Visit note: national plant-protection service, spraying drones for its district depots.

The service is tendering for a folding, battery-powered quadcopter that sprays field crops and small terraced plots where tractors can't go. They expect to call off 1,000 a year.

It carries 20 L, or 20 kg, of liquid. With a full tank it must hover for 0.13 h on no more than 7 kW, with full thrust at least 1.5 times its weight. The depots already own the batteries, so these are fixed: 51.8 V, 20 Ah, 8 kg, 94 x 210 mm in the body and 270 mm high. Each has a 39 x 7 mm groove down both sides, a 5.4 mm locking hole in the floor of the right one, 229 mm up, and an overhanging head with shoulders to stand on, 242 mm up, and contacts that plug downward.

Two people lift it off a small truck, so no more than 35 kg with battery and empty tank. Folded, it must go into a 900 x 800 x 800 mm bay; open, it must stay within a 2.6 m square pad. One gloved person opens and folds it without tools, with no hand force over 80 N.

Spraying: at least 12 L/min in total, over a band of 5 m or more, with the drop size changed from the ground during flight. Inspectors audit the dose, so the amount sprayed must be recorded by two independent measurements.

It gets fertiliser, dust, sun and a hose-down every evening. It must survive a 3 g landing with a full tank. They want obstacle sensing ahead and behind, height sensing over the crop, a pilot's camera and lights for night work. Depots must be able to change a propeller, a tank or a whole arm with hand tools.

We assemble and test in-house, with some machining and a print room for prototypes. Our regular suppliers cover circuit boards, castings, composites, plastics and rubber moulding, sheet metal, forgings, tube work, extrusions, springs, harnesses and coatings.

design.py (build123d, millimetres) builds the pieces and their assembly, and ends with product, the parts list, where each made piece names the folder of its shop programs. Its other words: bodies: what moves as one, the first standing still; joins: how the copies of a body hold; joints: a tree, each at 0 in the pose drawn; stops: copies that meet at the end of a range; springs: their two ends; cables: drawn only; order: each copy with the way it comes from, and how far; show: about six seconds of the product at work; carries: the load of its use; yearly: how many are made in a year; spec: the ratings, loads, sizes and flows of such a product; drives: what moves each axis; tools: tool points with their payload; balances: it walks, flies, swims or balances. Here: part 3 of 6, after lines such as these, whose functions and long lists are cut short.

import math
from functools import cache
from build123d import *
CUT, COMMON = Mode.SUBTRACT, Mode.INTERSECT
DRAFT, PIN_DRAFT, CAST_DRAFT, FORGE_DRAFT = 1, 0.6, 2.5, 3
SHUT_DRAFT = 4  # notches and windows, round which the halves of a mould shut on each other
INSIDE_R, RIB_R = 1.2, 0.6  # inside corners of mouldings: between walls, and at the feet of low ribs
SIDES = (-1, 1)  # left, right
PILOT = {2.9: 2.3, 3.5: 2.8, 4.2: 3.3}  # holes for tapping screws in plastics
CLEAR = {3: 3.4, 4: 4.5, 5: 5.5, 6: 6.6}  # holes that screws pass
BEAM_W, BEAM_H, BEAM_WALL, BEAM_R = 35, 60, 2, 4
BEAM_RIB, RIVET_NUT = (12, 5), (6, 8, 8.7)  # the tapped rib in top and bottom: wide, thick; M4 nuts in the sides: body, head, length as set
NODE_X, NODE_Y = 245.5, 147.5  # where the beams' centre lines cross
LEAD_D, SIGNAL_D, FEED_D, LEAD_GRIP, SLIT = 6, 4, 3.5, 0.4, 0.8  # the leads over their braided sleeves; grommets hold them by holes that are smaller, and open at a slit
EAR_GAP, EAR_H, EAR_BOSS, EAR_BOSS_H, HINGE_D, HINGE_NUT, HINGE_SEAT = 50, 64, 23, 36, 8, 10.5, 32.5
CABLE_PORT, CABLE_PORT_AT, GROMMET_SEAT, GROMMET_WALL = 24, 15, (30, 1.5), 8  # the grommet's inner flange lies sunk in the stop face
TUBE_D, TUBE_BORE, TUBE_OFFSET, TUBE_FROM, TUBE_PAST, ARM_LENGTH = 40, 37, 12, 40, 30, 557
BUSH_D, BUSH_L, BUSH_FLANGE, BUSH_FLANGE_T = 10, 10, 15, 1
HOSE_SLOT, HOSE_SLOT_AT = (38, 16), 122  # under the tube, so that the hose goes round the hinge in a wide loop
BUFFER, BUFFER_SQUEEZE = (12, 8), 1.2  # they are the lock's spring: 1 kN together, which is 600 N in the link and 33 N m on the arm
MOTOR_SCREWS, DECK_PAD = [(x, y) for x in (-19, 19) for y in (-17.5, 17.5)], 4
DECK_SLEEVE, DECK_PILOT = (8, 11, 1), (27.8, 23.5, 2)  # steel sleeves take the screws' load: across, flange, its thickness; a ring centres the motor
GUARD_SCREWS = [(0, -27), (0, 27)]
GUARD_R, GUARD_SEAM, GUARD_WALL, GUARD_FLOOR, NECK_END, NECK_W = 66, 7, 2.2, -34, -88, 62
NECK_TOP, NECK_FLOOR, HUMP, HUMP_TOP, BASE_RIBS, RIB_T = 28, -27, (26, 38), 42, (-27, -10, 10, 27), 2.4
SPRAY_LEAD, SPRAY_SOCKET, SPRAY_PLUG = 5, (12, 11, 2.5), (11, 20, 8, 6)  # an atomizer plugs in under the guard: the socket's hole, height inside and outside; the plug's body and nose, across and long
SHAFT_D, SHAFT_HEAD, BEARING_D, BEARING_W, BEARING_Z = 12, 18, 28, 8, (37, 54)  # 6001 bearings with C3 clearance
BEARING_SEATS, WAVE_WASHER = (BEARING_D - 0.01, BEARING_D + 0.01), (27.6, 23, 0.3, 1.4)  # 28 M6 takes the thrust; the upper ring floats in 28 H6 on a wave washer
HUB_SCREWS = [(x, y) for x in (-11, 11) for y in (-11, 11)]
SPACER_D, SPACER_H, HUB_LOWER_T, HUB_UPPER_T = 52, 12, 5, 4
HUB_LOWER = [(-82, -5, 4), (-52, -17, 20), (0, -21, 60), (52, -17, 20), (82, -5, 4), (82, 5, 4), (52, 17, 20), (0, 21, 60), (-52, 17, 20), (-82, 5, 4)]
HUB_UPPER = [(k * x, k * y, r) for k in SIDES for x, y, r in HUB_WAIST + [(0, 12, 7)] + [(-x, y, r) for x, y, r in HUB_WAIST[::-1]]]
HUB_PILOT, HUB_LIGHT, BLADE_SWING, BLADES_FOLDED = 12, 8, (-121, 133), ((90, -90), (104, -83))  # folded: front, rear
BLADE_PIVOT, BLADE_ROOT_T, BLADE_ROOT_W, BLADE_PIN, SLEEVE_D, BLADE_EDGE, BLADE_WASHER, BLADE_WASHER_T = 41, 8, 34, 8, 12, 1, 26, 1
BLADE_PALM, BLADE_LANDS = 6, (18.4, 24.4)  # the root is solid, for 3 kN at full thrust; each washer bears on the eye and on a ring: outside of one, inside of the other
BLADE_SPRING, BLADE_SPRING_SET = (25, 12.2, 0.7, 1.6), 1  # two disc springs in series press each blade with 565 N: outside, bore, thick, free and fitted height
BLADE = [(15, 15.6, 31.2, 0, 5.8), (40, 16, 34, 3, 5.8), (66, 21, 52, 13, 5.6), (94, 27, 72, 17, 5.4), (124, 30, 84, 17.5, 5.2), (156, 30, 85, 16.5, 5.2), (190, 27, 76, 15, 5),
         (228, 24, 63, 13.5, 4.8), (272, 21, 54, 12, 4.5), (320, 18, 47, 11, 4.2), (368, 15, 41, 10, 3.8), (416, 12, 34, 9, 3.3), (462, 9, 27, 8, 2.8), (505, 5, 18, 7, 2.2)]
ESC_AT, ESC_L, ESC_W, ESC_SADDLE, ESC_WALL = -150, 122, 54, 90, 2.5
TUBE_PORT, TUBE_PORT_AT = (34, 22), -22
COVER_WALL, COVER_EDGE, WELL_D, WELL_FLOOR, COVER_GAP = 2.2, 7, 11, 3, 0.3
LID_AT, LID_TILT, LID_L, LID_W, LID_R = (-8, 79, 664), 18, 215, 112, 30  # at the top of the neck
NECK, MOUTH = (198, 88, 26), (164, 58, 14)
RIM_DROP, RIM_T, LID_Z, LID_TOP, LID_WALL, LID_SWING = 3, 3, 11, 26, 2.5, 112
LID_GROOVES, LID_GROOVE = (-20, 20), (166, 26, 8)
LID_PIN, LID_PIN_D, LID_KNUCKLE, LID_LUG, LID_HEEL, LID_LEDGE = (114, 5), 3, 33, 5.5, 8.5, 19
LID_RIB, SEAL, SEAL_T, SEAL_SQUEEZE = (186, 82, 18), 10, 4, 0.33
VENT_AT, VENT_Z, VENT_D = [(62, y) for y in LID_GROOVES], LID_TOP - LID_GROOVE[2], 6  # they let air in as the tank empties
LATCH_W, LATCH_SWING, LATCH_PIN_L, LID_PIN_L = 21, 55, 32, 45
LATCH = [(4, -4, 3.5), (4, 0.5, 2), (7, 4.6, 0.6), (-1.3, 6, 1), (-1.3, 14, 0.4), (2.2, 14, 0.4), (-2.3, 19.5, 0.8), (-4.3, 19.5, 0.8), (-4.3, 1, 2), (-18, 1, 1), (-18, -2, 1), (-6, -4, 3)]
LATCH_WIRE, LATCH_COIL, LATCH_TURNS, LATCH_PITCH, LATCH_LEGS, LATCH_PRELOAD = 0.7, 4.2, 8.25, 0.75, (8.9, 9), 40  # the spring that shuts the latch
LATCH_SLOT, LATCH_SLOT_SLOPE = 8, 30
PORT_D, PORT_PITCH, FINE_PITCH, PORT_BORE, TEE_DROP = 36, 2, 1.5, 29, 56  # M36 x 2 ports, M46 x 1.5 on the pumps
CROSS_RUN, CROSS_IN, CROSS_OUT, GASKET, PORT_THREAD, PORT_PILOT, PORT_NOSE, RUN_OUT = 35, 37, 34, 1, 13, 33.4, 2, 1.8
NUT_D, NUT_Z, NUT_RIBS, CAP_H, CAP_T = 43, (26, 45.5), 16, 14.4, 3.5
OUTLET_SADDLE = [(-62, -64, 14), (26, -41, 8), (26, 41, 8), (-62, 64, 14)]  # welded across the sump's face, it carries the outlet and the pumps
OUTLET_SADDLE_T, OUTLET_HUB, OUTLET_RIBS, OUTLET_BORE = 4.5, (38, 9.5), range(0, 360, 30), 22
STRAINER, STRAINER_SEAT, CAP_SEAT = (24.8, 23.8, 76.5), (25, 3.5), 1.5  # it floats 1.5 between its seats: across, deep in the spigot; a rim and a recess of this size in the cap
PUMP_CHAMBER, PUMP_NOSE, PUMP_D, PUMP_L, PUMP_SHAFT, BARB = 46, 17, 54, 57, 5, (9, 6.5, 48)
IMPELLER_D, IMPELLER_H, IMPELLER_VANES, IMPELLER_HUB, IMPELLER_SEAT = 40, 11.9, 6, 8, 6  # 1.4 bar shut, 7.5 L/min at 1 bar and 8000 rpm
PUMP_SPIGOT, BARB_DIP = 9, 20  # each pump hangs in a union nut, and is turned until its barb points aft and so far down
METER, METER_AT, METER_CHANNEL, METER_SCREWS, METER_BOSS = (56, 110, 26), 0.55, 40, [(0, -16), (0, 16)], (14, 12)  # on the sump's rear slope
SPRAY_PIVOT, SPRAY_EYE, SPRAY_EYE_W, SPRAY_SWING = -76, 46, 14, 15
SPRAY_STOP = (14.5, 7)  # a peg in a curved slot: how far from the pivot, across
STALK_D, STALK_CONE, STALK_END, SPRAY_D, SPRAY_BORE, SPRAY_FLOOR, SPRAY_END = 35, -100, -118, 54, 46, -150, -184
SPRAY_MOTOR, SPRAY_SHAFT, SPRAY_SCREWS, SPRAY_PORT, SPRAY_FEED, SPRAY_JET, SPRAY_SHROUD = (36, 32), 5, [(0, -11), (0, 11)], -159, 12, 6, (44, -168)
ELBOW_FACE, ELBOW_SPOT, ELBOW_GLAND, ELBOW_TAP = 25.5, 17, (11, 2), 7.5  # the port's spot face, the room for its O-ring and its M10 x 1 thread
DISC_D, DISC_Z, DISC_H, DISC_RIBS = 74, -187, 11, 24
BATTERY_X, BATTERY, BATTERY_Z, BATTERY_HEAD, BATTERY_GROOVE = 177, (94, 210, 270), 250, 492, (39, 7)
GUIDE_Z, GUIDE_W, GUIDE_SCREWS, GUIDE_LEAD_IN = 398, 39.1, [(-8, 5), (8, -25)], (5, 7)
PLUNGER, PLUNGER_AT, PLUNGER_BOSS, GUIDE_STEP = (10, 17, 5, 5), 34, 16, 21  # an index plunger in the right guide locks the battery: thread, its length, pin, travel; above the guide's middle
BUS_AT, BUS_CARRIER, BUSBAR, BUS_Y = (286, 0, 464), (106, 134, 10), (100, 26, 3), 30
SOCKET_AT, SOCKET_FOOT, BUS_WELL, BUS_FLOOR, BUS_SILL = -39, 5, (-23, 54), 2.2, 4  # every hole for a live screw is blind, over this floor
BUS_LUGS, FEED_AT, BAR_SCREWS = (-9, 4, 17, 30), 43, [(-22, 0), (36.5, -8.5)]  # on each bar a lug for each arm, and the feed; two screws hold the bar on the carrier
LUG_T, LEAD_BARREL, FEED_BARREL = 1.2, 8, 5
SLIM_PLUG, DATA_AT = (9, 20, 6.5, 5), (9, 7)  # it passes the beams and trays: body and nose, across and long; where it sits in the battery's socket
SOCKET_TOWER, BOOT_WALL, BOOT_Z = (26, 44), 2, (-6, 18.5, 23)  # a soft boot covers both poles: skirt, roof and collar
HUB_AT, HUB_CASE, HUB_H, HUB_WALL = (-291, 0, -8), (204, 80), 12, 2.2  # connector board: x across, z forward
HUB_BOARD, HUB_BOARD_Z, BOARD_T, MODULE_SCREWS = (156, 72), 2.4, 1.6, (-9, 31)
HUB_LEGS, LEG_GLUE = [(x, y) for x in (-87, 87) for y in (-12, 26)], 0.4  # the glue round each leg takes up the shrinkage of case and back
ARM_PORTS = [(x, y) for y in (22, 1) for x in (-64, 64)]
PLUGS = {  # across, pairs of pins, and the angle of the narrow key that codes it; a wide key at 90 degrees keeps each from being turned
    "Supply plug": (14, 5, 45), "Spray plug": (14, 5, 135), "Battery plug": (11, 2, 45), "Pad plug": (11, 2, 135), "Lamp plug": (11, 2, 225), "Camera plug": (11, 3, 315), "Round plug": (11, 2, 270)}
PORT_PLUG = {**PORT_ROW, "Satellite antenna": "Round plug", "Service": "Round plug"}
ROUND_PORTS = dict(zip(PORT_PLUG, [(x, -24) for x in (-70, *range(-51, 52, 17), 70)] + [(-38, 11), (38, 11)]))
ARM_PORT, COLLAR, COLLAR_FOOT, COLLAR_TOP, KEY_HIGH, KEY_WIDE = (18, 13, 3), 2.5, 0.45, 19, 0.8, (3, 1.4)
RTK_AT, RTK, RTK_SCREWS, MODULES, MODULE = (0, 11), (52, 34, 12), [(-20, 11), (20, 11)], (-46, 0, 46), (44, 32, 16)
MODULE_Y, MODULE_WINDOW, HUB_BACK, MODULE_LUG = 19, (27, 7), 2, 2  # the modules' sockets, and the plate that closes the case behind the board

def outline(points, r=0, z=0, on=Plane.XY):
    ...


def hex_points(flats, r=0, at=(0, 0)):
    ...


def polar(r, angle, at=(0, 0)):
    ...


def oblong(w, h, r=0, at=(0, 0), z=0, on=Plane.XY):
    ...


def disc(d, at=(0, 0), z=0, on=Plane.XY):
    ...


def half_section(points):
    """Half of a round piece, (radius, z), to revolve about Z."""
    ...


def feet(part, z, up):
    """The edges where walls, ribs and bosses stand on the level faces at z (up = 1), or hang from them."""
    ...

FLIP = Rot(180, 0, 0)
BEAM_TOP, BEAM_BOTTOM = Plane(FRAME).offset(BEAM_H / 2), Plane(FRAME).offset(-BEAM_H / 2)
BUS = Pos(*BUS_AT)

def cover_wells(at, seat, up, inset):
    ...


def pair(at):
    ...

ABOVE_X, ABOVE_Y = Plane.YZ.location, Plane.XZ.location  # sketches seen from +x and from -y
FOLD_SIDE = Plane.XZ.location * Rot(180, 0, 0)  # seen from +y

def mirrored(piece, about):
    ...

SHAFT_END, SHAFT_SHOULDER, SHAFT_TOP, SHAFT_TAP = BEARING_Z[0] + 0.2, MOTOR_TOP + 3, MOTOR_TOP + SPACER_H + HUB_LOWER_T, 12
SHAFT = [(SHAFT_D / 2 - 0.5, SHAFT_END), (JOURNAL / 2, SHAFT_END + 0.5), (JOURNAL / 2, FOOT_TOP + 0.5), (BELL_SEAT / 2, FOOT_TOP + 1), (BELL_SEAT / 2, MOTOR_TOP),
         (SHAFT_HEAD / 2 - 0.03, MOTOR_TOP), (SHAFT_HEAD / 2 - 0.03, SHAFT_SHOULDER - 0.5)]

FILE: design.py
SHAFT_PILOT = [(SHAFT_HEAD / 2 - 0.53, SHAFT_SHOULDER), (HUB_PILOT / 2 - 0.015, SHAFT_SHOULDER), (HUB_PILOT / 2 - 0.015, SHAFT_TOP - 0.6), (HUB_PILOT / 2 - 0.615, SHAFT_TOP)]  # centres the propeller


def make_motor_shaft():
    with BuildPart() as shaft:
        revolve(half_section([(0, SHAFT_END), *SHAFT, *SHAFT_PILOT, (0, SHAFT_TOP)]), Axis.Z)
        extrude(disc(5, z=SHAFT_END), SHAFT_TAP, mode=CUT)
        extrude(disc(4.2, z=SHAFT_END), SHAFT_TAP + 3, mode=CUT)
    return shaft.part


def make_hub_spacer():
    with BuildPart() as spacer:
        revolve(half_section([(SHAFT_HEAD / 2, 0), (SPACER_D / 2, 0), (SPACER_D / 2, SPACER_H), (SHAFT_HEAD / 2, SPACER_H)]), Axis.Z)
        extrude([disc(CLEAR[4], at) for at in HUB_SCREWS], SPACER_H, mode=CUT)
    return spacer.part


BLADE_BOLTS = [(k * BLADE_PIVOT, 0) for k in SIDES]


def make_hub_plate():
    with BuildPart() as plate:
        extrude(outline(HUB_LOWER), HUB_LOWER_T)
        extrude([disc(CLEAR[4] + 0.5, at) for at in HUB_SCREWS] + [disc(BLADE_PIN, at) for at in BLADE_BOLTS] + [disc(HUB_PILOT)], HUB_LOWER_T, mode=CUT)
    return plate.part


def make_hub_bridge():
    with BuildPart() as plate:
        extrude(outline(HUB_UPPER), HUB_UPPER_T)
        extrude([disc(BLADE_PIN, at) for at in BLADE_BOLTS] + [disc(HUB_LIGHT)], HUB_UPPER_T, mode=CUT)
    return plate.part


def blade_line(row, share, up):
    """A point of a blade's section, at that share of the chord: on its back (up = 1), its face (-1) or between them (0)."""
    x, lead, chord, pitch, thick = row
    peak = share ** 0.75
    half = BLADE_EDGE / 2 + (thick - BLADE_EDGE) * 2 * peak * (1 - peak)
    y = lead - share * chord * math.cos(math.radians(pitch))
    return Vector(x, y, y * math.tan(math.radians(pitch)) + chord * pitch / 110 * share * (1 - share) + up * half)


CHORD_SHARES = (0, 0.06, 0.18, 0.35, 0.55, 0.78, 1)


def blade_section(row):
    back, face = ([blade_line(row, s, up) for s in CHORD_SHARES] for up in (1, -1))
    return Wire([Edge.make_spline(back, parameters=list(CHORD_SHARES)), Edge.make_line(back[-1], face[-1]), Edge.make_spline(face, parameters=list(CHORD_SHARES)), Edge.make_line(face[0], back[0])])


@cache
def make_blade_ccw():
    with BuildPart() as blade:
        add(Solid.make_loft([blade_section(row) for row in BLADE]))
        extrude(oblong(BLADE_ROOT_W + 8, BLADE_ROOT_W + 1, BLADE_ROOT_W / 2 - 1, (4, 0)), BLADE_PALM / 2, both=True, taper=3)
        eye, land = BLADE_LANDS
        extrude([disc(eye), disc(BLADE_WASHER + 1) - disc(land)], BLADE_ROOT_T / 2, both=True, taper=3)
        extrude(disc(SLEEVE_D + 0.1), BLADE_ROOT_T, both=True, mode=CUT)
    return blade.part


def make_blade_cw():
    return mirrored(make_blade_ccw(), Plane.XZ)


# Lids
def hinge_lug(end, y, side_view):
    """A drafted lug at one end of a lid or its frame."""
    t, z = LID_LUG / 2, LID_PIN[1]
    blade = outline([(y - t, z), (y - t + 0.35, z + 20), (y + t - 0.35, z + 20), (y + t, z), (y + t - 0.35, z - 20), (y - t + 0.35, z - 20)], z=-150, on=ABOVE_X)
    return Solid.extrude(blade, (300, 0, 0)) & Solid.extrude(outline([(end * p[0], *p[1:]) for p in side_view], z=-50, on=ABOVE_Y), (0, -100, 0))


def pin_holes(ends, d):
    return [disc(d, (end * LID_PIN[0], LID_PIN[1]), on=ABOVE_Y) for end in ends]


def lid_frame_moulding():
    x, z = LID_PIN
    lug = [(LID_L / 2 - 1.5, z - 4.5), (x, z - 4.5, 3), (x + 4.6, z, 2), (x + 2, z + 4.5, 3), (LID_L / 2 - 1.5, z + 4.5)]
    with BuildPart() as frame:
        extrude(oblong(LID_L, LID_W, LID_R, z=z), LID_Z - 0.5 - z, taper=2)
        extrude(-oblong(LID_L, LID_W, LID_R, z=z), z + RIM_DROP, taper=2)
        extrude(-oblong(LID_L - 2 * LID_WALL, LID_W - 2 * LID_WALL, LID_R - LID_WALL, z=LID_Z), LID_Z - RIM_T, taper=2, mode=CUT)
        extrude(oblong(LID_L - 2 * LID_WALL, LID_W - 2 * LID_WALL, LID_R - LID_WALL, z=-RIM_DROP), RIM_DROP, taper=15, mode=CUT)
        extrude(oblong(SEAL_EDGES[1][0] + 1, SEAL_EDGES[1][1] + 1, SEAL_EDGES[1][2] + 0.5, z=RIM_T), SEAL_T - 0.5, taper=3)  # the seal is stretched round it
        extrude(oblong(SEAL_EDGES[1][0] - 3.6, SEAL_EDGES[1][1] - 3.6, SEAL_EDGES[1][2] - 1.8, z=RIM_T), SEAL_T, taper=-3, mode=CUT)
        extrude(oblong(*MOUTH), RIM_T, taper=2, mode=CUT)
        add([hinge_lug(end, side * (LID_KNUCKLE - LID_LUG) / 2, lug) for end in SIDES for side in SIDES])
    return frame.part


def make_lid_frame():
    with BuildPart() as frame:
        add(lid_frame_moulding())
        extrude(pin_holes(SIDES, LID_PIN_D - 0.1), LID_KNUCKLE, both=True, mode=CUT)
    return frame.part


def lid_skin(inset):
    with BuildPart() as skin:
        extrude(oblong(LID_L + 1 - 2 * inset, LID_W + 1 - 2 * inset, LID_R - inset, z=LID_Z), LID_TOP - LID_Z - inset, taper=3)
        fillet(skin.edges().group_by(Axis.Z)[-1], 4 - inset)
        length, width, depth = LID_GROOVE
        extrude([-oblong(length + 2.2 * inset, width + 2.2 * inset, 8 + inset, (0, y), LID_TOP) for y in LID_GROOVES], depth + inset, taper=25, mode=CUT)
    return skin.part

def lid_moulding():
    x, z = LID_PIN
    lug = [(LID_L / 2 - 1.5, LID_Z), (x - 4.5, LID_Z), (x - 4.2, z - 4.2, 3.5), (x + LID_HEEL, z - 4.2, 1.2), (x + 4.6, z + 7, 3), (LID_L / 2 - 1.5, LID_TOP - 5)]
    (length, width, r), foot = LID_RIB, RIM_T + SEAL_T * (1 - SEAL_SQUEEZE)
    with BuildPart() as rib:
        extrude(-oblong(length + 2.4, width + 2.4, r + 1.2, z=LID_TOP - 1), LID_TOP - 1 - foot, taper=DRAFT)
        extrude(oblong(length - 1.8, width - 1.8, r - 0.9, z=foot), LID_TOP, taper=DRAFT, mode=CUT)
    with BuildPart() as lid:
        add(lid_skin(0))
        add(lid_skin(LID_WALL), mode=CUT)
        add(rib.part)
        add([hinge_lug(1, side * (LID_KNUCKLE + LID_LUG + 0.6) / 2, lug) for side in SIDES])
        extrude(oblong(9, LATCH_W + 4, 1.5, (4.5 - x - 0.7, 0), LID_LEDGE - 3), 3)
    return lid.part


def make_lid():
    with BuildPart() as lid:
        add(lid_moulding())
        extrude(pin_holes([1], LID_PIN_D + 0.3), LID_KNUCKLE, both=True, mode=CUT)
        extrude([disc(VENT_D, at, VENT_Z) for at in VENT_AT], -LID_WALL, mode=CUT)
    return lid.part


SEAL_EDGES = [(LID_RIB[0] + k * SEAL, LID_RIB[1] + k * SEAL, LID_RIB[2] + k * SEAL / 2) for k in (1, -1)]


def make_lid_seal():
    with BuildPart() as seal:
        extrude(oblong(*SEAL_EDGES[0]), SEAL_T)
        extrude(oblong(*SEAL_EDGES[1]), SEAL_T, mode=CUT)
    return seal.part


LATCH_SEAT = Rot(0, -LATCH_SLOT_SLOPE, 0)  # the spring's moving leg lies along -x, under the slot's roof
LATCH_ROOF, LATCH_COIL_L = (LATCH_COIL + LATCH_WIRE) / 2, LATCH_TURNS * LATCH_PITCH


def make_lid_latch():
    with BuildPart() as latch:
        extrude(outline(LATCH, on=ABOVE_Y), LATCH_W / 2, both=True)
        extrude(oblong(40, LATCH_SLOT, z=LATCH_ROOF, on=LATCH_SEAT), -15, mode=CUT)
        extrude(disc(LID_PIN_D + 0.1, on=ABOVE_Y), LATCH_W, both=True, mode=CUT)
    return latch.part


LATCH_LEG_ROOTS = [Plane((LATCH_COIL / 2, -LATCH_COIL_L / 2, 0), z_dir=(0, 0, -1)), Plane((0, LATCH_COIL_L / 2, LATCH_COIL / 2), z_dir=(-1, 0, 0))]  # on the frame, under the latch


def make_latch_spring():
    with BuildPart() as spring:
        extrude(disc(LATCH_COIL + LATCH_WIRE, on=ABOVE_Y), (LATCH_COIL_L + LATCH_WIRE) / 2, both=True)
        extrude(disc(LATCH_COIL - LATCH_WIRE, on=ABOVE_Y), LATCH_SLOT, both=True, mode=CUT)
        for root, leg in zip(LATCH_LEG_ROOTS, LATCH_LEGS):
            extrude(disc(LATCH_WIRE - 0.02, on=root), leg)
    return spring.part


# Outlet and pumps
SPIGOT_END, SPIGOT_D, SPIGOT_COLLAR = CROSS_IN + GASKET, 30, CROSS_IN + GASKET + 4  # the union nut hangs on the collar, and draws the tee up in any position
SPIGOT = [(PORT_PILOT / 2 - 0.3, SPIGOT_END), (PORT_PILOT / 2, SPIGOT_END + 0.3), (PORT_PILOT / 2, SPIGOT_COLLAR), (SPIGOT_D / 2, SPIGOT_COLLAR), (SPIGOT_D / 2, TEE_DROP)]


def make_outlet_spigot():
    with BuildPart() as spigot:
        revolve(half_section([(OUTLET_BORE / 2, SPIGOT_END), *SPIGOT, (OUTLET_BORE / 2, TEE_DROP)]), Axis.Z)
        extrude(disc(STRAINER_SEAT[0], z=SPIGOT_END), STRAINER_SEAT[1], mode=CUT)
    return spigot.part


def make_outlet_saddle():
    """The spigot is fused into its hub, with the union nut in place; then its whole face, z = 0, is hot-plate welded to the tank."""
    hub, high = OUTLET_HUB
    with BuildPart() as saddle:
        extrude([-oblong(80, RIB_T + 0.8, at=(50, 0), on=Rot(0, 0, angle)) for angle in OUTLET_RIBS], high - 0.5, taper=DRAFT)
        extrude(-outline(OUTLET_SADDLE), high, taper=3, mode=COMMON)
        extrude(-outline(OUTLET_SADDLE), OUTLET_SADDLE_T, taper=3)
        extrude(-disc(hub), high, taper=DRAFT)
        extrude(-disc(SPIGOT_D), high, taper=-PIN_DRAFT, mode=CUT)
    return saddle.part


def make_pump_spigot():
    """It is spin-welded to the pump's head at z = 0, with its union nut behind the collar."""
    collar, bore = SPIGOT_COLLAR - SPIGOT_END - PUMP_SPIGOT, SPIGOT_D / 2 - PUMP_WALL
    with BuildPart() as spigot:
        extrude(-d_shaft(PORT_PILOT, collar), SPIGOT_COLLAR - SPIGOT_END, taper=DRAFT)  # its flat keeps the gate's scar off the nut
        extrude(disc(SPIGOT_D, z=collar), -collar, taper=DRAFT)
        extrude(-disc(PORT_BORE - 0.3, z=-PUMP_SPIGOT), GASKET - 0.15, taper=DRAFT)  # centres the gasket
        extrude(-disc(2 * bore), PUMP_SPIGOT + GASKET, taper=-DRAFT, mode=CUT)
    return spigot.part


def make_meter_boss():
    """It is spin-welded to the tank; the meter lies on z = 0."""
    d, high = METER_BOSS
    with BuildPart() as boss:
        extrude(disc(d), -high)
        extrude(disc(PILOT[4.2]), 2 - high, mode=CUT)
    return boss.part


def thread_root(d, pitch):
    """The radius that is bored for an inside thread."""
    return d / 2 - 0.54 * pitch


PORT_ROOT = thread_root(PORT_D, PORT_PITCH)


def ribbed_ring(z, height):
    with BuildPart() as ring:
        extrude(disc(NUT_D, z=z), height, taper=DRAFT)
        extrude([oblong(4.4, 3, 1, (NUT_D / 2, 0), z, Rot(0, 0, 360 * k / NUT_RIBS)) for k in range(NUT_RIBS)], height, taper=DRAFT)
    return ring.part


def make_union_nut():
    with BuildPart() as nut:
        add(ribbed_ring(NUT_Z[0], NUT_Z[1] - NUT_Z[0]))
        extrude(disc(PORT_D), SPIGOT_COLLAR - RUN_OUT, mode=CUT)
        extrude(disc(2 * PORT_ROOT), SPIGOT_COLLAR, mode=CUT)
        extrude(disc(SPIGOT_D + 0.3, z=SPIGOT_COLLAR), NUT_Z[1] - SPIGOT_COLLAR, taper=-DRAFT, mode=CUT)
    return nut.part


def make_drain_cap():
    """Open toward -z."""
    with BuildPart() as cap:
        add(ribbed_ring(0, CAP_H))
        extrude(disc(PORT_D), CAP_H - CAP_T - RUN_OUT, mode=CUT)
        extrude(disc(2 * PORT_ROOT), CAP_H - CAP_T, mode=CUT)
        extrude(-disc(PORT_BORE - 0.4, z=CAP_H - CAP_T), CAP_SEAT, taper=DRAFT)  # holds the strainer, and centres the gasket
        extrude(-disc(STRAINER_SEAT[0], z=CAP_H - CAP_T + CAP_SEAT), 2 * CAP_SEAT, taper=-DRAFT, mode=CUT)
    return cap.part


CROSS_PORTS = [(Location(), CROSS_IN), (FLIP, CROSS_OUT), (Rot(90, 0, 0), CROSS_RUN), (Rot(-90, 0, 0), CROSS_RUN)]


def cross_bore(k):
    """The core of one port, tapered toward the middle."""
    turn, length = CROSS_PORTS[k]
    mouth = PORT_BORE / 2 - (1.5 if k > 1 else 0)
    return turn * Solid.make_cone(mouth - length * 0.01, mouth, length)


def make_outlet_tee():
    with BuildPart() as tee:
        for k, (turn, length) in enumerate(CROSS_PORTS):
            body = PORT_D / 2 - (1.5 if k > 1 else 0.5)
            with Locations(turn):
                add(Solid.revolve(half_section([(0, 0), (body, 0), (body, length - PORT_THREAD - 1, INSIDE_R), (PORT_D / 2, length - PORT_THREAD), (PORT_D / 2, length - PORT_NOSE - 1.3),
                                                (PORT_PILOT / 2, length - PORT_NOSE), (PORT_PILOT / 2, length), (0, length)]), 360, Axis.Z))
        fillet(tee.edges().filter_by(GeomType.BSPLINE), (PORT_D - 1 - PORT_BORE) / 4)  # where the branches meet
        extrude(-disc(8, z=PORT_D / 2, on=ABOVE_X), 2.5, taper=-10)  # gate pad
        add([cross_bore(k) for k in range(4)], mode=CUT)
    return tee.part


PUMP_WALL, PUMP_THREAD, PUMP_EYE, PUMP_PILOT, BARB_Z = 3, 9, 20, 1.5, 8.5


def barb_bore():
    return Pos(0, 9, BARB_Z) * Rot(0, 90, 0) * Solid.make_cone(BARB[1] / 2 - 0.4, BARB[1] / 2, BARB[2])


def pump_room():
    """The eye, the impeller's chamber and the motor's socket."""
    chamber, end = PUMP_CHAMBER / 2, PUMP_NOSE + PUMP_THREAD
    return Solid.revolve(half_section([(0, -PUMP_PILOT), (PUMP_EYE / 2 + 0.1, -PUMP_PILOT), (PUMP_EYE / 2, PUMP_WALL), (chamber - 1.8, PUMP_WALL, INSIDE_R), (chamber - 1.5, PUMP_NOSE - 1),
                                       (chamber, PUMP_NOSE - 1), (chamber, end), (0, end)]), 360, Axis.Z)


def make_pump_head():
    """z from the spigot toward the motor; the hose barb points along +x."""
    pilot, chamber, end = SPIGOT_D / 2 - PUMP_WALL - 0.1, PUMP_CHAMBER / 2, PUMP_NOSE + PUMP_THREAD
    d, _, reach = BARB
    with BuildPart() as head:
        revolve(half_section([(0, -PUMP_PILOT), (pilot - 0.3, -PUMP_PILOT), (pilot, 0), (chamber + PUMP_WALL - 0.5, 0, 1), (chamber + PUMP_WALL, BARB_Z), (chamber + PUMP_WALL - 0.3, end), (0, end)]), Axis.Z)
        with Locations(Pos(0, 9, BARB_Z) * Rot(0, 90, 0)):
            add(Solid.revolve(half_section([(0, 18), (d / 2 + 0.8, 18), (d / 2 + 0.8, 30), (d / 2, 31), (d / 2, reach - 8), (d / 2 + 0.35, reach - 7), (d / 2 - 0.3, reach), (0, reach)]), 360, Axis.Z))
        add([pump_room(), barb_bore()], mode=CUT)
    return head.part


def d_shaft(d, z=0, play=0):
    """A shaft's section with its driving flat."""
    return (disc(d + play, z=z) & oblong(2 * d, 2 * d, at=(d / 2 - 0.5 + play / 2 - d, 0), z=z)).face()


def make_impeller():
    """The back plate lies on z = 0, the vanes stand toward the pump's eye and sweep back from an anticlockwise turn."""
    with BuildPart() as impeller:
        extrude(disc(IMPELLER_D), 2.5, taper=3)
        extrude(disc(10.5), IMPELLER_HUB, taper=DRAFT)
        extrude([oblong(13.8, 2.2, 0.8, (6.9, 0), 2, Rot(0, 0, 360 * k / IMPELLER_VANES) * Pos(7, 0, 0) * Rot(0, 0, -48)) for k in range(IMPELLER_VANES)], IMPELLER_H - 2, taper=DRAFT)
        extrude(d_shaft(PUMP_SHAFT, play=0.05), IMPELLER_SEAT, mode=CUT)
        extrude(disc(CLEAR[3]), IMPELLER_HUB, mode=CUT)
    return impeller.part


# Atomizer
SPRAY_TOP = GUARD_FLOOR - SPRAY_PIVOT
SPRAY_FOOT, SPRAY_WEB = 4, 4


def make_atomizer_bracket():
    r = SPRAY_EYE / 2
    with BuildPart() as bracket:
        extrude(outline([(-r, -SPRAY_TOP - 1), (r, -SPRAY_TOP - 1), (r, r, r - 0.1), (-r, r, r - 0.1)], on=FOLD_SIDE), SPRAY_EYE_W, taper=DRAFT)
        extrude(-oblong(2 * r - 6, SPRAY_TOP + r - 7, 3, (0, (r - SPRAY_TOP + 1) / 2), SPRAY_EYE_W, FOLD_SIDE) & -outline([(3 - r, -60), (r - 3, -60), (r - 3, r - 3, r - 3.1), (3 - r, r - 3, r - 3.1)], z=SPRAY_EYE_W, on=FOLD_SIDE), SPRAY_EYE_W - SPRAY_WEB, taper=DRAFT, mode=CUT)
        extrude(oblong(2 * r - 8, SPRAY_FOOT + 4.4, 1, (0, -SPRAY_TOP - 2 + SPRAY_FOOT / 2 + 0.2), on=FOLD_SIDE), GUARD_SCREWS[1][1] + 6, both=True, taper=PIN_DRAFT)
        split(bisect_by=Plane.XY.offset(SPRAY_TOP), keep=Keep.BOTTOM)
        extrude(disc(17, on=FOLD_SIDE), SPRAY_WEB + 4, taper=DRAFT)
        extrude(-outline(hex_points(10.3), z=SPRAY_WEB + 4, on=FOLD_SIDE), 4, taper=DRAFT, mode=CUT)
        extrude(disc(6.2, on=FOLD_SIDE), SPRAY_WEB, mode=CUT)
        with BuildSketch(Plane.XZ):
            SlotArc(Edge.make_circle(SPRAY_STOP[0], start_angle=90 - SPRAY_SWING, end_angle=90 + SPRAY_SWING), SPRAY_STOP[1] + 0.3)
        extrude(amount=-SPRAY_WEB, mode=CUT)
        extrude([disc(CLEAR[4], at, SPRAY_TOP) for at in GUARD_SCREWS], -SPRAY_FOOT - 1, mode=CUT)
    return bracket.part


STALK_STEP, STALK_SPIGOT, STALK_LEAD, STALK_PORT = STALK_END - 6.5, STALK_END - 11, -46, SPRAY_PLUG[0] + 1
STALK_SCREW, STALK_SOCKET, O_RING, O_RING_SEAT, O_RING_GROOVE = STALK_END - 3.5, 2.5, (43, 1.5), 43.7, 2.2  # two screws hold the housing with its elbow under the hose
STALK_SCREWS = [Pos(0, 0, STALK_SCREW) * Rot(90 * side, 0, 0) for side in SIDES]


def stalk_bore():
    r = STALK_D / 2 - 3
    return Solid.revolve(half_section([(0, -28), (r - 0.8, -35, INSIDE_R), (r, STALK_CONE), (O_RING_SEAT / 2 - 2.6, STALK_END + 1), (O_RING_SEAT / 2 - 2.4, STALK_SPIGOT), (0, STALK_SPIGOT)]), 360, Axis.Z)


def make_atomizer_stalk():
    r = SPRAY_EYE / 2
    with BuildPart() as stalk:
        revolve(half_section([(0, -r - 1.5), (STALK_D / 2 - 0.8, -33, 3), (STALK_D / 2, STALK_CONE + 1, 6), (SPRAY_D / 2 - 1, STALK_END + 1.6, 2), (SPRAY_D / 2 - 1, STALK_END),
                              (SPRAY_BORE / 2 - 0.1, STALK_END, RIB_R), (SPRAY_BORE / 2 - 0.1, STALK_STEP), (O_RING_SEAT / 2, STALK_STEP), (O_RING_SEAT / 2, STALK_SPIGOT + 0.5), (O_RING_SEAT / 2 - 0.5, STALK_SPIGOT), (0, STALK_SPIGOT)]), Axis.Z)
        extrude(disc(SPRAY_EYE, z=0, on=ABOVE_Y), SPRAY_EYE_W - 2, taper=DRAFT)
        extrude(outline([(-16, -12), (-11, -36), (11, -36), (16, -12)], 1, 0.3, ABOVE_Y), SPRAY_WEB, taper=DRAFT)
        extrude([outline([(k * 9, -18), (k * 6, -36), (k * 8.8, -36), (k * 11.8, -18)], 0.5, 0.6, ABOVE_Y) for k in SIDES], SPRAY_EYE_W - 3.4, taper=DRAFT)
        extrude(-disc(SPRAY_EYE - 6, z=SPRAY_EYE_W - 2, on=ABOVE_Y), SPRAY_EYE_W - 2 - SPRAY_WEB, taper=DRAFT, mode=CUT)
        fillet(stalk.edges(Select.LAST).filter_by(GeomType.CIRCLE).filter_by_position(Axis.Y, -SPRAY_WEB - 0.1, 0.1 - SPRAY_WEB), INSIDE_R)
        extrude(disc(SPRAY_STOP[1], (0, -SPRAY_STOP[0]), on=FOLD_SIDE), SPRAY_WEB - 1, taper=DRAFT)
        add(stalk_bore(), mode=CUT)
        extrude([disc(6.2, on=ABOVE_Y), disc(3.4, (0, SPRAY_STOP[0]), on=ABOVE_Y)], SPRAY_WEB, mode=CUT)
        extrude(disc(STALK_PORT, (0, -STALK_LEAD), 5, FOLD_SIDE), STALK_D, mode=CUT)
        extrude([disc(3.2, z=SPRAY_BORE / 2 - STALK_SOCKET, on=place) for place in STALK_SCREWS], STALK_SOCKET, mode=CUT)
    return stalk.part


SPRAY_BANDS, SPRAY_ROOM, SPRAY_SEAL = (-126, -132, -142), 44, 10
SPRAY_MOUTH = [(SPRAY_BORE / 2 + 0.6, STALK_END), (SPRAY_BORE / 2, STALK_END - 1), (SPRAY_BORE / 2, STALK_STEP - O_RING_GROOVE), (SPRAY_ROOM / 2, STALK_STEP - O_RING_GROOVE), (SPRAY_ROOM / 2, SPRAY_FLOOR)]


def make_atomizer_housing():
    r = SPRAY_D / 2
    with BuildPart() as housing:
        revolve(half_section([(0, STALK_END), (r - 0.5, STALK_END), (r, STALK_END - 0.5), (r, SPRAY_END + 1), (r - 1, SPRAY_END), (0, SPRAY_END)]), Axis.Z)
        for z in SPRAY_BANDS:
            revolve(half_section([(r - 0.8, z), (r, z), (r, z - 2), (r - 0.8, z - 2)]), Axis.Z, mode=CUT)
        revolve(half_section([(0, STALK_END), *SPRAY_MOUTH, (0, SPRAY_FLOOR)]), Axis.Z, mode=CUT)
        extrude([disc(3, on=place) for place in STALK_SCREWS], r, mode=CUT)
        extrude([disc(SPRAY_SEAL, z=SPRAY_END)] + [disc(CLEAR[3], at, SPRAY_END) for at in SPRAY_SCREWS], SPRAY_FLOOR - SPRAY_END, mode=CUT)
        extrude(disc(SPRAY_SHROUD[0], z=SPRAY_END), SPRAY_SHROUD[1] - SPRAY_END, mode=CUT)
        gland, deep = ELBOW_GLAND
        extrude([disc(d, (0, SPRAY_PORT), ELBOW_FACE - sunk, ABOVE_X) for d, sunk in ((ELBOW_SPOT, 0), (gland, deep), (10, deep + ELBOW_TAP))], 10, mode=CUT)
        extrude(disc(9, (0, SPRAY_PORT), SPRAY_FEED - 1, ABOVE_X), 10, mode=CUT)
        with Locations(Pos(SPRAY_FEED - 1, 0, SPRAY_PORT) * Rot(0, -90, 0)):
            Cone(4.5, 0, 2.7, align=(Align.CENTER, Align.CENTER, Align.MIN), mode=CUT)  # the drill's point
        extrude(disc(SPRAY_JET, (SPRAY_FEED, 0), SPRAY_END), SPRAY_PORT - SPRAY_END, mode=CUT)
    return housing.part


def make_spray_disc():
    """The ribs' tops lie on z = 0; liquid leaves between them."""
    r = DISC_D / 2
    with BuildPart() as spinner:
        revolve(half_section([(0, 0), (5, 0), (5.2, -3), (r - 0.3, -3, 1), (r, -DISC_H), (r - 2.2, -DISC_H), (r - 2.5, -5.2), (5.2, -5.2), (5, -DISC_H), (0, -DISC_H)]), Axis.Z)
        extrude([oblong(r - 20, 1.8, 0.6, ((r + 17) / 2, 0), -3, Rot(0, 0, 360 * k / DISC_RIBS)) for k in range(DISC_RIBS)], 3, taper=3)
        extrude(d_shaft(SPRAY_SHAFT, play=0.05), -8, mode=CUT)
        extrude(disc(CLEAR[3]), -DISC_H, mode=CUT)
    return spinner.part


# Battery bay and electronics
GUIDE_H, GUIDE_DEPTH = BATTERY_HEAD - GUIDE_Z, NODE_Y - BEAM_W / 2 - BATTERY[1] / 2 + BATTERY_GROOVE[1] - 0.3
PLUNGER_SEAT = GUIDE_DEPTH - 0.3 - PLUNGER[1]


def over_beam(reach):
    """The guide's head stands back from the beam, to seat the plunger."""
    return Solid.extrude(outline([(GUIDE_STEP - PLUNGER_SEAT * math.tan(math.radians(SHUT_DRAFT)), 0), (GUIDE_H, 0), (GUIDE_H, PLUNGER_SEAT), (GUIDE_STEP, PLUNGER_SEAT, INSIDE_R)], z=-reach, on=ABOVE_X), (2 * reach, 0, 0))


def guide_lead_in():
    run, rise = GUIDE_LEAD_IN
    return Plane((0, GUIDE_H / 2 - rise, GUIDE_DEPTH), z_dir=(0, run, rise))


def guide_cells():
    """They core the head from behind, round the plunger's boss."""
    (run, rise), x, top = GUIDE_LEAD_IN, GUIDE_W / 2, GUIDE_H / 2
    cell = [(1.4, GUIDE_STEP + 2.2), (x - 2.8, GUIDE_STEP + 2.2), (x - 2.8, top - rise - 1), (x - run - 1.4, top - 2.6), (1.4, top - 2.6)]
    with BuildPart() as core:
        extrude(outline(cell, 1.5, PLUNGER_SEAT), GUIDE_DEPTH - PLUNGER_SEAT - 3, taper=PIN_DRAFT)
        split(bisect_by=guide_lead_in().offset(-2.6), keep=Keep.BOTTOM)
        fillet([edge for edge in core.edges() if edge.bounding_box().min.Z > PLUNGER_SEAT + 1], INSIDE_R)
        extrude(disc(PLUNGER_BOSS, (0, PLUNGER_AT), PLUNGER_SEAT), GUIDE_DEPTH, taper=-PIN_DRAFT, mode=CUT)
    return [core.part, core.part.mirror(Plane.YZ)]


def guide_moulding():
    (run, rise), x, top = GUIDE_LEAD_IN, GUIDE_W / 2, GUIDE_H / 2
    with BuildPart() as guide:
        extrude(outline([(-x, -top, 4), (x, -top, 4), (x, top - rise, 4), (x - run, top, 1), (run - x, top, 1), (-x, top - rise, 4)]), GUIDE_DEPTH, taper=PIN_DRAFT)
        split(bisect_by=guide_lead_in(), keep=Keep.BOTTOM)
        add([over_beam(GUIDE_W), *guide_cells()], mode=CUT)
        for low, high in ((2.4 - top, -11), (-9, GUIDE_STEP - 2.6)):
            extrude(-oblong(GUIDE_W - 5, high - low, 2, (0, (low + high) / 2), GUIDE_DEPTH), GUIDE_DEPTH - 3, taper=PIN_DRAFT, mode=CUT)
        fillet(feet(guide.part, 3, 1), INSIDE_R)
        extrude(disc(PLUNGER[0] - 1.4, (0, PLUNGER_AT), PLUNGER_SEAT), PLUNGER[1] + 1, taper=PIN_DRAFT, mode=CUT)
        extrude([disc(CLEAR[4], at) for at in GUIDE_SCREWS], 3, mode=CUT)
    return guide.part


def make_battery_guide():
    with BuildPart() as guide:
        add(guide_moulding())
        extrude(disc(PLUNGER[0], (0, PLUNGER_AT)), GUIDE_DEPTH, mode=CUT)
    return guide.part


HEX_NUTS, NUT_TURN = {5: (8, 4.7), 6: (10, 5.2)}, Rot(0, 0, 30)  # across flats, high; their flats face each other
BUS_STUDS = {SOCKET_AT: 6, **dict.fromkeys((*BUS_LUGS, FEED_AT), 5)}  # along a bar, with their threads; each clamps metal only, into a nut under the bar
BAR_HOLES = [(CLEAR[d], (x, 0)) for x, d in BUS_STUDS.items()] + [(CLEAR[3], at) for at in BAR_SCREWS]
BAR_BOSSES = [at for x, y in BAR_SCREWS for at in pair((x, BUS_Y + y))]
BUS_SEAT = Plane(BUS.inverse() * BEAM_TOP.location)


def carrier_skin(inset, top=0):
    long, wide, deep = BUS_CARRIER
    with BuildPart() as skin:
        extrude(oblong(long - 2 * inset, wide - 2 * inset, 8 - inset, z=-deep), deep + top - inset, taper=DRAFT)
    return skin.part


def make_busbar_carrier():
    long, wide, deep = BUS_CARRIER
    with BuildPart() as carrier:
        add(carrier_skin(0, BUS_SILL))
        sunk = [oblong(long - 4.6, wide - 4.6, 5.7), oblong(long, 2 * wide, at=(BUS_LUGS[0] - LEAD_D - long / 2, 0))]  # the boot presses the leads on the sill that is left
        extrude(sunk, BUS_SILL, taper=-DRAFT, mode=CUT)
        add(carrier_skin(COVER_WALL + 0.3), mode=CUT)
        add([w.split(Plane.XY.offset(-1), Keep.BOTTOM) for w in cover_wells(BUS_WELL, BUS_SEAT, 1, COVER_WALL)])
        fillet(feet(carrier.part, -COVER_WALL - 0.3, -1), COVER_WALL / 2)
        add(cover_wells(BUS_WELL, BUS_SEAT, 1, 0), mode=CUT)
        extrude([-disc(5, at) for at in pair(BUS_WELL)], 30, mode=CUT)
        extrude([-disc(6.4, at, -1) for at in BAR_BOSSES], deep - 1, taper=DRAFT)
        studs = [(d, *HEX_NUTS[d], Pos(*at) * NUT_TURN) for x, d in BUS_STUDS.items() for at in pair((x, BUS_Y))]
        for d, flats, high, place in studs:
            extrude(Pos(0, 0, -1) * place * -outline(hex_points(flats + 5.4)), high + BUS_FLOOR - 1, taper=DRAFT)
            extrude(place * -disc(d + 5, z=-1), deep - 1, taper=DRAFT)
        for d, flats, high, place in studs:
            extrude(place * -outline(hex_points(flats + 0.3)), high + 0.1, taper=PIN_DRAFT, mode=CUT)
            extrude(place * -disc(CLEAR[d] + 0.2), deep - BUS_FLOOR, taper=PIN_DRAFT, mode=CUT)
        extrude([-disc(PILOT[2.9] + 0.1, at) for at in BAR_BOSSES], deep - BUS_FLOOR, taper=PIN_DRAFT, mode=CUT)
        extrude(oblong(74, 2.4, 1, (11.5, 0)), 12, taper=DRAFT)  # barrier between the poles
        fillet([edge for edge in feet(carrier.part, 0, 1) if edge.length > 3], RIB_R)
    return carrier.part


def boot_skin(inset):
    (low, roof, _), grow = BOOT_Z, 2 * (BOOT_WALL - inset) - 0.3
    with BuildPart() as skin:
        extrude(oblong(BUS_CARRIER[0] + grow, BUS_CARRIER[1] + grow, 8 + grow / 2, z=low), roof - inset - low, taper=PIN_DRAFT)
        fillet(skin.edges().group_by(Axis.Z)[-1], BOOT_WALL + 0.5 - inset)
    return skin.part


def boot_notches():
    """Each grips one lead over the carrier's sill: those of the lugs on both sides, the battery's data lead at the back."""
    def notch(at, d, on):
        half, low, top = (d - LEAD_GRIP) / 2, BOOT_Z[0], BUS_SILL + d - LEAD_GRIP
        mouth, crown = (half + (top - half - z) * math.tan(math.radians(SHUT_DRAFT)) for z in (low, top))
        return outline([(at - mouth, low), (at + mouth, low), (at + crown, top, half - 0.1), (at - crown, top, half - 0.1)], on=on)

    reach, leads = BUS_CARRIER[1], {**dict.fromkeys(BUS_LUGS, LEAD_D), FEED_AT: FEED_D}
    sides = [Solid.extrude(notch(x, d, Pos(0, reach, 0) * ABOVE_Y), (0, -2 * reach, 0)) for x, d in leads.items()]
    return sides + [Solid.extrude(notch(DATA_AT[0], FEED_D, Pos(BUS_CARRIER[0] / 2 - 3, 0, 0) * ABOVE_X), (reach, 0, 0))]


def make_busbar_boot():
    """It is stretched over the carrier's skirt and round the socket."""
    (long, wide), (_, roof, collar) = SOCKET_TOWER, BOOT_Z
    with BuildPart() as boot:
        add(boot_skin(0))
        add(boot_skin(BOOT_WALL), mode=CUT)
        extrude(oblong(long + 2 * BOOT_WALL - 0.2, wide + 2 * BOOT_WALL - 0.2, 3 + BOOT_WALL, (SOCKET_AT, 0), roof - BOOT_WALL), collar - roof + BOOT_WALL, taper=DRAFT)
        extrude(oblong(long - 0.2, wide - 0.2, 3, (SOCKET_AT, 0), roof - BOOT_WALL), collar - roof + BOOT_WALL, taper=DRAFT, mode=CUT)
        add(boot_notches(), mode=CUT)
    return boot.part


def make_busbar():
    with BuildPart() as bar:
        extrude(oblong(*BUSBAR[:2], 3), BUSBAR[2])
        extrude([disc(d, at) for d, at in BAR_HOLES], BUSBAR[2], mode=CUT)
    return bar.part


MODULE_HOLES = [(x, y) for x in MODULES for y in MODULE_SCREWS]
HUB_FOOT = HUB_AT[0] + NODE_X + BEAM_W / 2


def hub_skin(inset):
    with BuildPart() as skin:
        extrude(oblong(HUB_CASE[0] - 2 * inset, HUB_CASE[1] - 2 * inset, 9 - inset), HUB_H - inset, taper=DRAFT)
    return skin.part


ARM_PLUGS = [Pos(x, y) * Rot(0, 0, 180 * (x < 0)) for x, y in ARM_PORTS]


def with_keys(face, keys, play):
    """A plug's section, or its port's; keys are places at the rim, y outward, with their widths."""
    return (face + [oblong(wide + play, 2 * KEY_HIGH + play, 0.3, on=place) for place, wide in keys]).face()


def round_section(plug, play):
    d, _, code = PLUGS[plug]
    return with_keys(disc(d + play), [(Rot(0, 0, angle - 90) * Pos(0, d / 2), wide) for angle, wide in zip((90, code), KEY_WIDE)], play)


def arm_section(play):
    w, h, r = ARM_PORT
    return with_keys(oblong(w + play, h + play, r), [(Pos(3, h / 2), KEY_WIDE[0])], play)


def make_board_case():
    top = HUB_BOARD_Z + BOARD_T
    w, h, r = ARM_PORT
    with BuildPart() as case:
        add(hub_skin(0))
        add(hub_skin(HUB_WALL), mode=CUT)
        extrude([-disc(WELL_D + 2 * HUB_WALL, at, HUB_H - 1) for at in HUB_LEGS], HUB_H - 1 - HUB_FOOT, taper=PIN_DRAFT)
        extrude([-disc(WELL_D, at, HUB_H) for at in HUB_LEGS], HUB_H - HUB_FOOT - HUB_WALL, taper=PIN_DRAFT, mode=CUT)
        extrude([disc(CLEAR[4], at, HUB_FOOT) for at in HUB_LEGS], HUB_WALL, mode=CUT)
        extrude([-disc(6.4, at, HUB_H - 1) for at in MODULE_HOLES], HUB_H - 1 - top, taper=DRAFT)
        extrude([disc(PILOT[2.9], at, top) for at in MODULE_HOLES], HUB_H - top - 1, mode=CUT)
        extrude([-disc(6.4, at, HUB_H - 1) for at in RTK_SCREWS], HUB_H - 1.1 - top, taper=DRAFT)
        fillet(feet(case.part, HUB_H - HUB_WALL, -1) + feet(case.part, HUB_FOOT + HUB_WALL, 1), INSIDE_R)
        extrude([disc(PILOT[2.9], at, top + 1) for at in RTK_SCREWS] + [oblong(16, 8, 2, RTK_AT)], HUB_H, mode=CUT)
        extrude([disc(PLUGS[PORT_PLUG[port]][0] + 2 * COLLAR, at, HUB_H) for port, at in ROUND_PORTS.items()] + [oblong(w + 2 * COLLAR, h + 2 * COLLAR, r + COLLAR, at, HUB_H) for at in ARM_PORTS], COLLAR_TOP - HUB_H, taper=DRAFT)
        fillet(feet(case.part, HUB_H, 1), COLLAR_FOOT)
        ports = [Pos(*at) * round_section(PORT_PLUG[port], 0.1) for port, at in ROUND_PORTS.items()] + [place * arm_section(0.1) for place in ARM_PLUGS]
        extrude([Pos(0, 0, COLLAR_TOP) * -port for port in ports], COLLAR_TOP - HUB_H + HUB_WALL, taper=PIN_DRAFT, mode=CUT)
    return case.part


def make_case_back():
    """It is bonded to the case's rim and round its legs; each module's gasket closes a window."""
    w, h = (size - 2 * HUB_WALL - 0.4 for size in HUB_CASE)
    with BuildPart() as back:
        extrude(-oblong(*HUB_CASE, 9), HUB_BACK, taper=DRAFT)
        extrude(oblong(w, h, 8.8 - HUB_WALL), 1.5, taper=3)
        extrude(oblong(w - 2.6, h - 2.6, 7.5 - HUB_WALL), 1.5, taper=-3, mode=CUT)
        extrude([disc(6.4, at) for at in MODULE_HOLES], HUB_BOARD_Z, taper=DRAFT)
        holes = [disc(3.2, at) for at in MODULE_HOLES] + [disc(WELL_D + 2 * HUB_WALL + 2 * LEG_GLUE, at) for at in HUB_LEGS] + [oblong(*MODULE_WINDOW, 1, (x, MODULE_Y)) for x in MODULES]
        extrude(holes, HUB_BOARD_Z, both=True, mode=CUT)
    return back.part


def make_connector_board():
    with BuildPart() as board:
        extrude(oblong(*HUB_BOARD, 3), BOARD_T)
        extrude([disc(3.2, at) for at in MODULE_HOLES], BOARD_T, mode=CUT)
    return board.part


# Standard parts
HEADS = {"ISO4762": {2.5: (4.5, 2.5, 2), 3: (5.5, 3, 2.5), 4: (7, 4, 3), 5: (8.5, 5, 4), 6: (10, 6, 5)},  # head across, high; key
         "ISO7380": {3: (5.7, 1.65, 2), 4: (7.6, 2.2, 2.5), 5: (9.5, 2.75, 3), 6: (10.5, 3.3, 4)},
         "TAPPING": {2.9: (5.5, 2.4, 0), 3.5: (6.6, 2.9, 0), 4.2: (8, 3.45, 0)}}
LOCK_NUTS = {4: (7, 3.2, 5), 5: (8, 4.7, 6.2), 6: (10, 5.2, 7)}  # across flats, hexagon, overall
SHOULDERS = {6: (5, 0.8, 9.5, 3.86, 2.4, 10, 4.5, 3), 8: (6, 1, 11, 4.58, 2.6, 13, 5.5, 4)}  # ISO 7379: thread, pitch, length; neck across, long; head across, high; key
WASHERS, WASHER_T = {6: (12, 6.4), 8: (16, 8.4)}, 1.6
SPRING_WASHERS = {5: (11, 5.3, 1.2), 6: (14, 6.4, 1.5)}  # DIN 6796, as the screw presses them flat


@cache
def make_screw(standard, d, length):
    across, high, key = HEADS[standard][d]
    r = across / 2
    crown = {"ISO4762": [(r, high * 0.9), (r - high * 0.1, high)], "ISO7380": [(r, high * 0.15), (r * 0.8, high * 0.6), (r * 0.45, high)], "TAPPING": [(r, high * 0.55), (r * 0.62, high)]}[standard]
    tip = [(0.1 * d, -length), (d / 2, 0.8 * d - length)] if standard == "TAPPING" else [(0.38 * d, -length), (d / 2, 0.12 * d - length)]
    with BuildPart() as screw:
        revolve(half_section([(0, -length), *tip, (d / 2, 0), (r, 0), *crown, (0, high)]), Axis.Z)
        recess = [outline(hex_points(key), z=high)] if key else [oblong(*size, z=high) for size in ((r, 0.8), (0.8, r))]
        extrude(recess, -high * 0.55, mode=CUT)
    return screw.part


@cache
def make_shoulder_screw(d, length):
    """The shoulder ends on z = 0."""
    m, pitch, reach, neck, neck_length, across, high, key = SHOULDERS[d]
    r, top = d / 2 - 0.01, length + high
    shank = [(m / 2 - 0.6 * pitch, -reach), (m / 2, 0.6 * pitch - reach), (m / 2, -neck_length), (neck / 2, -neck_length), (neck / 2, 0), (r - 0.2, 0), (r, 0.2), (r, length - 2), (0.47 * d, length - 2), (0.47 * d, length)]
    with BuildPart() as screw:
        revolve(half_section([(0, -reach), *shank, (across / 2, length), (across / 2, top - 0.5), (across / 2 - 0.5, top), (0, top)]), Axis.Z)
        extrude(outline(hex_points(key), z=top), -high * 0.55, mode=CUT)
    return screw.part


@cache
def make_lock_nut(d):
    flats, hexagon, overall = LOCK_NUTS[d]
    with BuildPart() as nut:
        extrude(outline(hex_points(flats)), hexagon)
        extrude(disc(flats * 0.94, z=hexagon), overall - hexagon, taper=18)
        extrude(disc(d), overall, mode=CUT)
    return nut.part


def make_hex_nut(d):
    flats, high = HEX_NUTS[d]
    with BuildPart() as nut:
        extrude(outline(hex_points(flats)), high)
        extrude(disc(d), high, mode=CUT)
    return nut.part


@cache
def make_ring(outside, bore, length):
    with BuildPart() as ring:
        extrude(disc(outside), length)
        extrude(disc(bore), length, mode=CUT)
    return ring.part


def make_washer(d):
    return make_ring(*WASHERS[d], WASHER_T)

def make_wave_washer():
    outside, bore, thick, high = WAVE_WASHER
    wave = (high - thick) / 2
    rims = [Edge.make_spline([(*polar(d / 2, a), wave * (1 + math.cos(math.radians(3 * a)))) for a in range(0, 360, 10)], periodic=True) for d in (bore, outside)]
    with BuildPart() as washer:
        extrude(Face.make_surface_from_curves(*rims), thick, dir=(0, 0, 1))
    return washer.part


def make_blade_spring():
    outside, bore, thick, high = BLADE_SPRING
    with BuildPart() as spring:
        revolve(half_section([(outside / 2, 0), (outside / 2, thick), (bore / 2, high), (bore / 2, high - thick)]), Axis.Z)
    return spring.part


def make_o_ring(bore, cord):
    with BuildPart() as ring:
        Torus((bore + cord) / 2, cord / 2)
    return ring.part


def make_deck_sleeve():
    d, flange, thick = DECK_SLEEVE
    with BuildPart() as sleeve:
        extrude(disc(d), DECK_PAD)
        extrude(disc(flange), -thick)
        extrude(disc(5.3), DECK_PAD, both=True, mode=CUT)
    return sleeve.part


def make_insert(d):
    with BuildPart() as insert:
        extrude(disc(d + 1), -8)
        extrude(disc(d), -8, mode=CUT)
    return insert.part


RIVET_NECK = 3.7


def make_rivet_nut():
    body, head, length = RIVET_NUT
    with BuildPart() as nut:
        revolve(half_section([(2.35, 0), (head / 2, 0), (body / 2, (body - head) / 2), (body / 2, -length), (2, -length), (2, -RIVET_NECK), (2.35, -RIVET_NECK)]), Axis.Z)
    return nut.part


def make_standoff(length):
    with BuildPart() as standoff:
        extrude(outline(hex_points(7)), length)
        extrude(disc(4, z=length), 7)
        extrude(disc(4), 10, mode=CUT)
    return standoff.part


def make_pin(d, length):
    with BuildPart() as pin:
        extrude(disc(d), length)
        chamfer(pin.edges().filter_by(GeomType.CIRCLE), 0.3)
    return pin.part


def make_hex_bolt():
    with BuildPart() as bolt:
        extrude(outline(hex_points(10)), 4)
        extrude(disc(6), -20)
    return bolt.part


KNOB_D, KNOB_H = 30, 14


def make_hand_knob():
    with BuildPart() as knob:
        revolve(half_section([(0, 0), (6, 0), (6, 4), (KNOB_D / 2, 5), (KNOB_D / 2, 8, 1), (6, 8.5), (5.5, KNOB_H), (0, KNOB_H)]), Axis.Z)
        extrude(oblong(5, KNOB_D - 1, 2, z=7), KNOB_H - 7, taper=5)  # grip
        extrude(disc(6), KNOB_H, mode=CUT)
    return knob.part


def make_buffer():
    with BuildPart() as buffer:
        extrude(disc(BUFFER[0]), BUFFER[1])
        fillet(buffer.edges().sort_by(Axis.Z)[-1], 0.5)
    return buffer.part


def make_clevis_grommet():
    """Its groove begins on z = 0."""
    r, lip, thick = CABLE_PORT / 2, GROMMET_SEAT[0] / 2 - 0.5, GROMMET_SEAT[1]
    half = [(r + 0.3, 0), (lip, 0), (lip, -thick, 0.6), (r - 2, -thick, 1.4)]
    with BuildPart() as grommet:
        revolve(half_section(half + [(p[0], GROMMET_WALL - p[1], *p[2:]) for p in half[::-1]]), Axis.Z)
    return grommet.part


def make_thin_nut():
    with BuildPart() as nut:
        extrude(outline(hex_points(13)), 4)
        extrude(disc(8), 4, mode=CUT)
    return nut.part


def make_hinge_bush():
    with BuildPart() as bush:
        bore, end = HINGE_D / 2 + 0.03, BUSH_FLANGE_T - BUSH_L
        revolve(half_section([(bore, BUSH_FLANGE_T), (BUSH_FLANGE / 2, BUSH_FLANGE_T), (BUSH_FLANGE / 2, 0), (BUSH_D / 2, 0), (BUSH_D / 2, end + 0.8), (BUSH_D / 2 - 0.46, end), (bore, end)]), Axis.Z)
    return bush.part


def make_ring_lug(barrel):
    with BuildPart() as lug:
        extrude(disc(11), LUG_T)
        extrude(oblong(barrel - 2, 8, at=(0, 7)), LUG_T)
        extrude(disc(barrel, (0, -barrel / 2), 9, FOLD_SIDE), 11)
        extrude(disc(5.3), LUG_T, mode=CUT)
    return lug.part


def make_feed_fuse():
    with BuildPart() as fuse:
        add(make_ring_lug(FEED_BARREL))
        extrude(oblong(16, 9, 2, (0, 12), LUG_T), 11)
    return fuse.part


def make_breather():
    r = VENT_D / 2
    with BuildPart() as valve:
        revolve(half_section([(2, 1.5), (r + 1.5, 1.5), (r + 2, 0), (r + 0.2, 0), (r + 0.2, -LID_WALL), (r + 1, -LID_WALL), (r - 0.4, -LID_WALL - 6), (2, -LID_WALL - 6)]), Axis.Z)
    return valve.part


HOSE_SLOT_X = HOSE_SLOT_AT - ARM_LENGTH


def hose_slot(grow=0):
    return oblong(HOSE_SLOT[0] + grow, HOSE_SLOT[1] + grow, (HOSE_SLOT[1] + grow) / 2 - 0.5, (HOSE_SLOT_X, 0))


def lead_slot(grow=0):
    return oblong(TUBE_PORT[0] + grow, TUBE_PORT[1] + grow, 6 + grow / 2, (ESC_AT + TUBE_PORT_AT, 0))
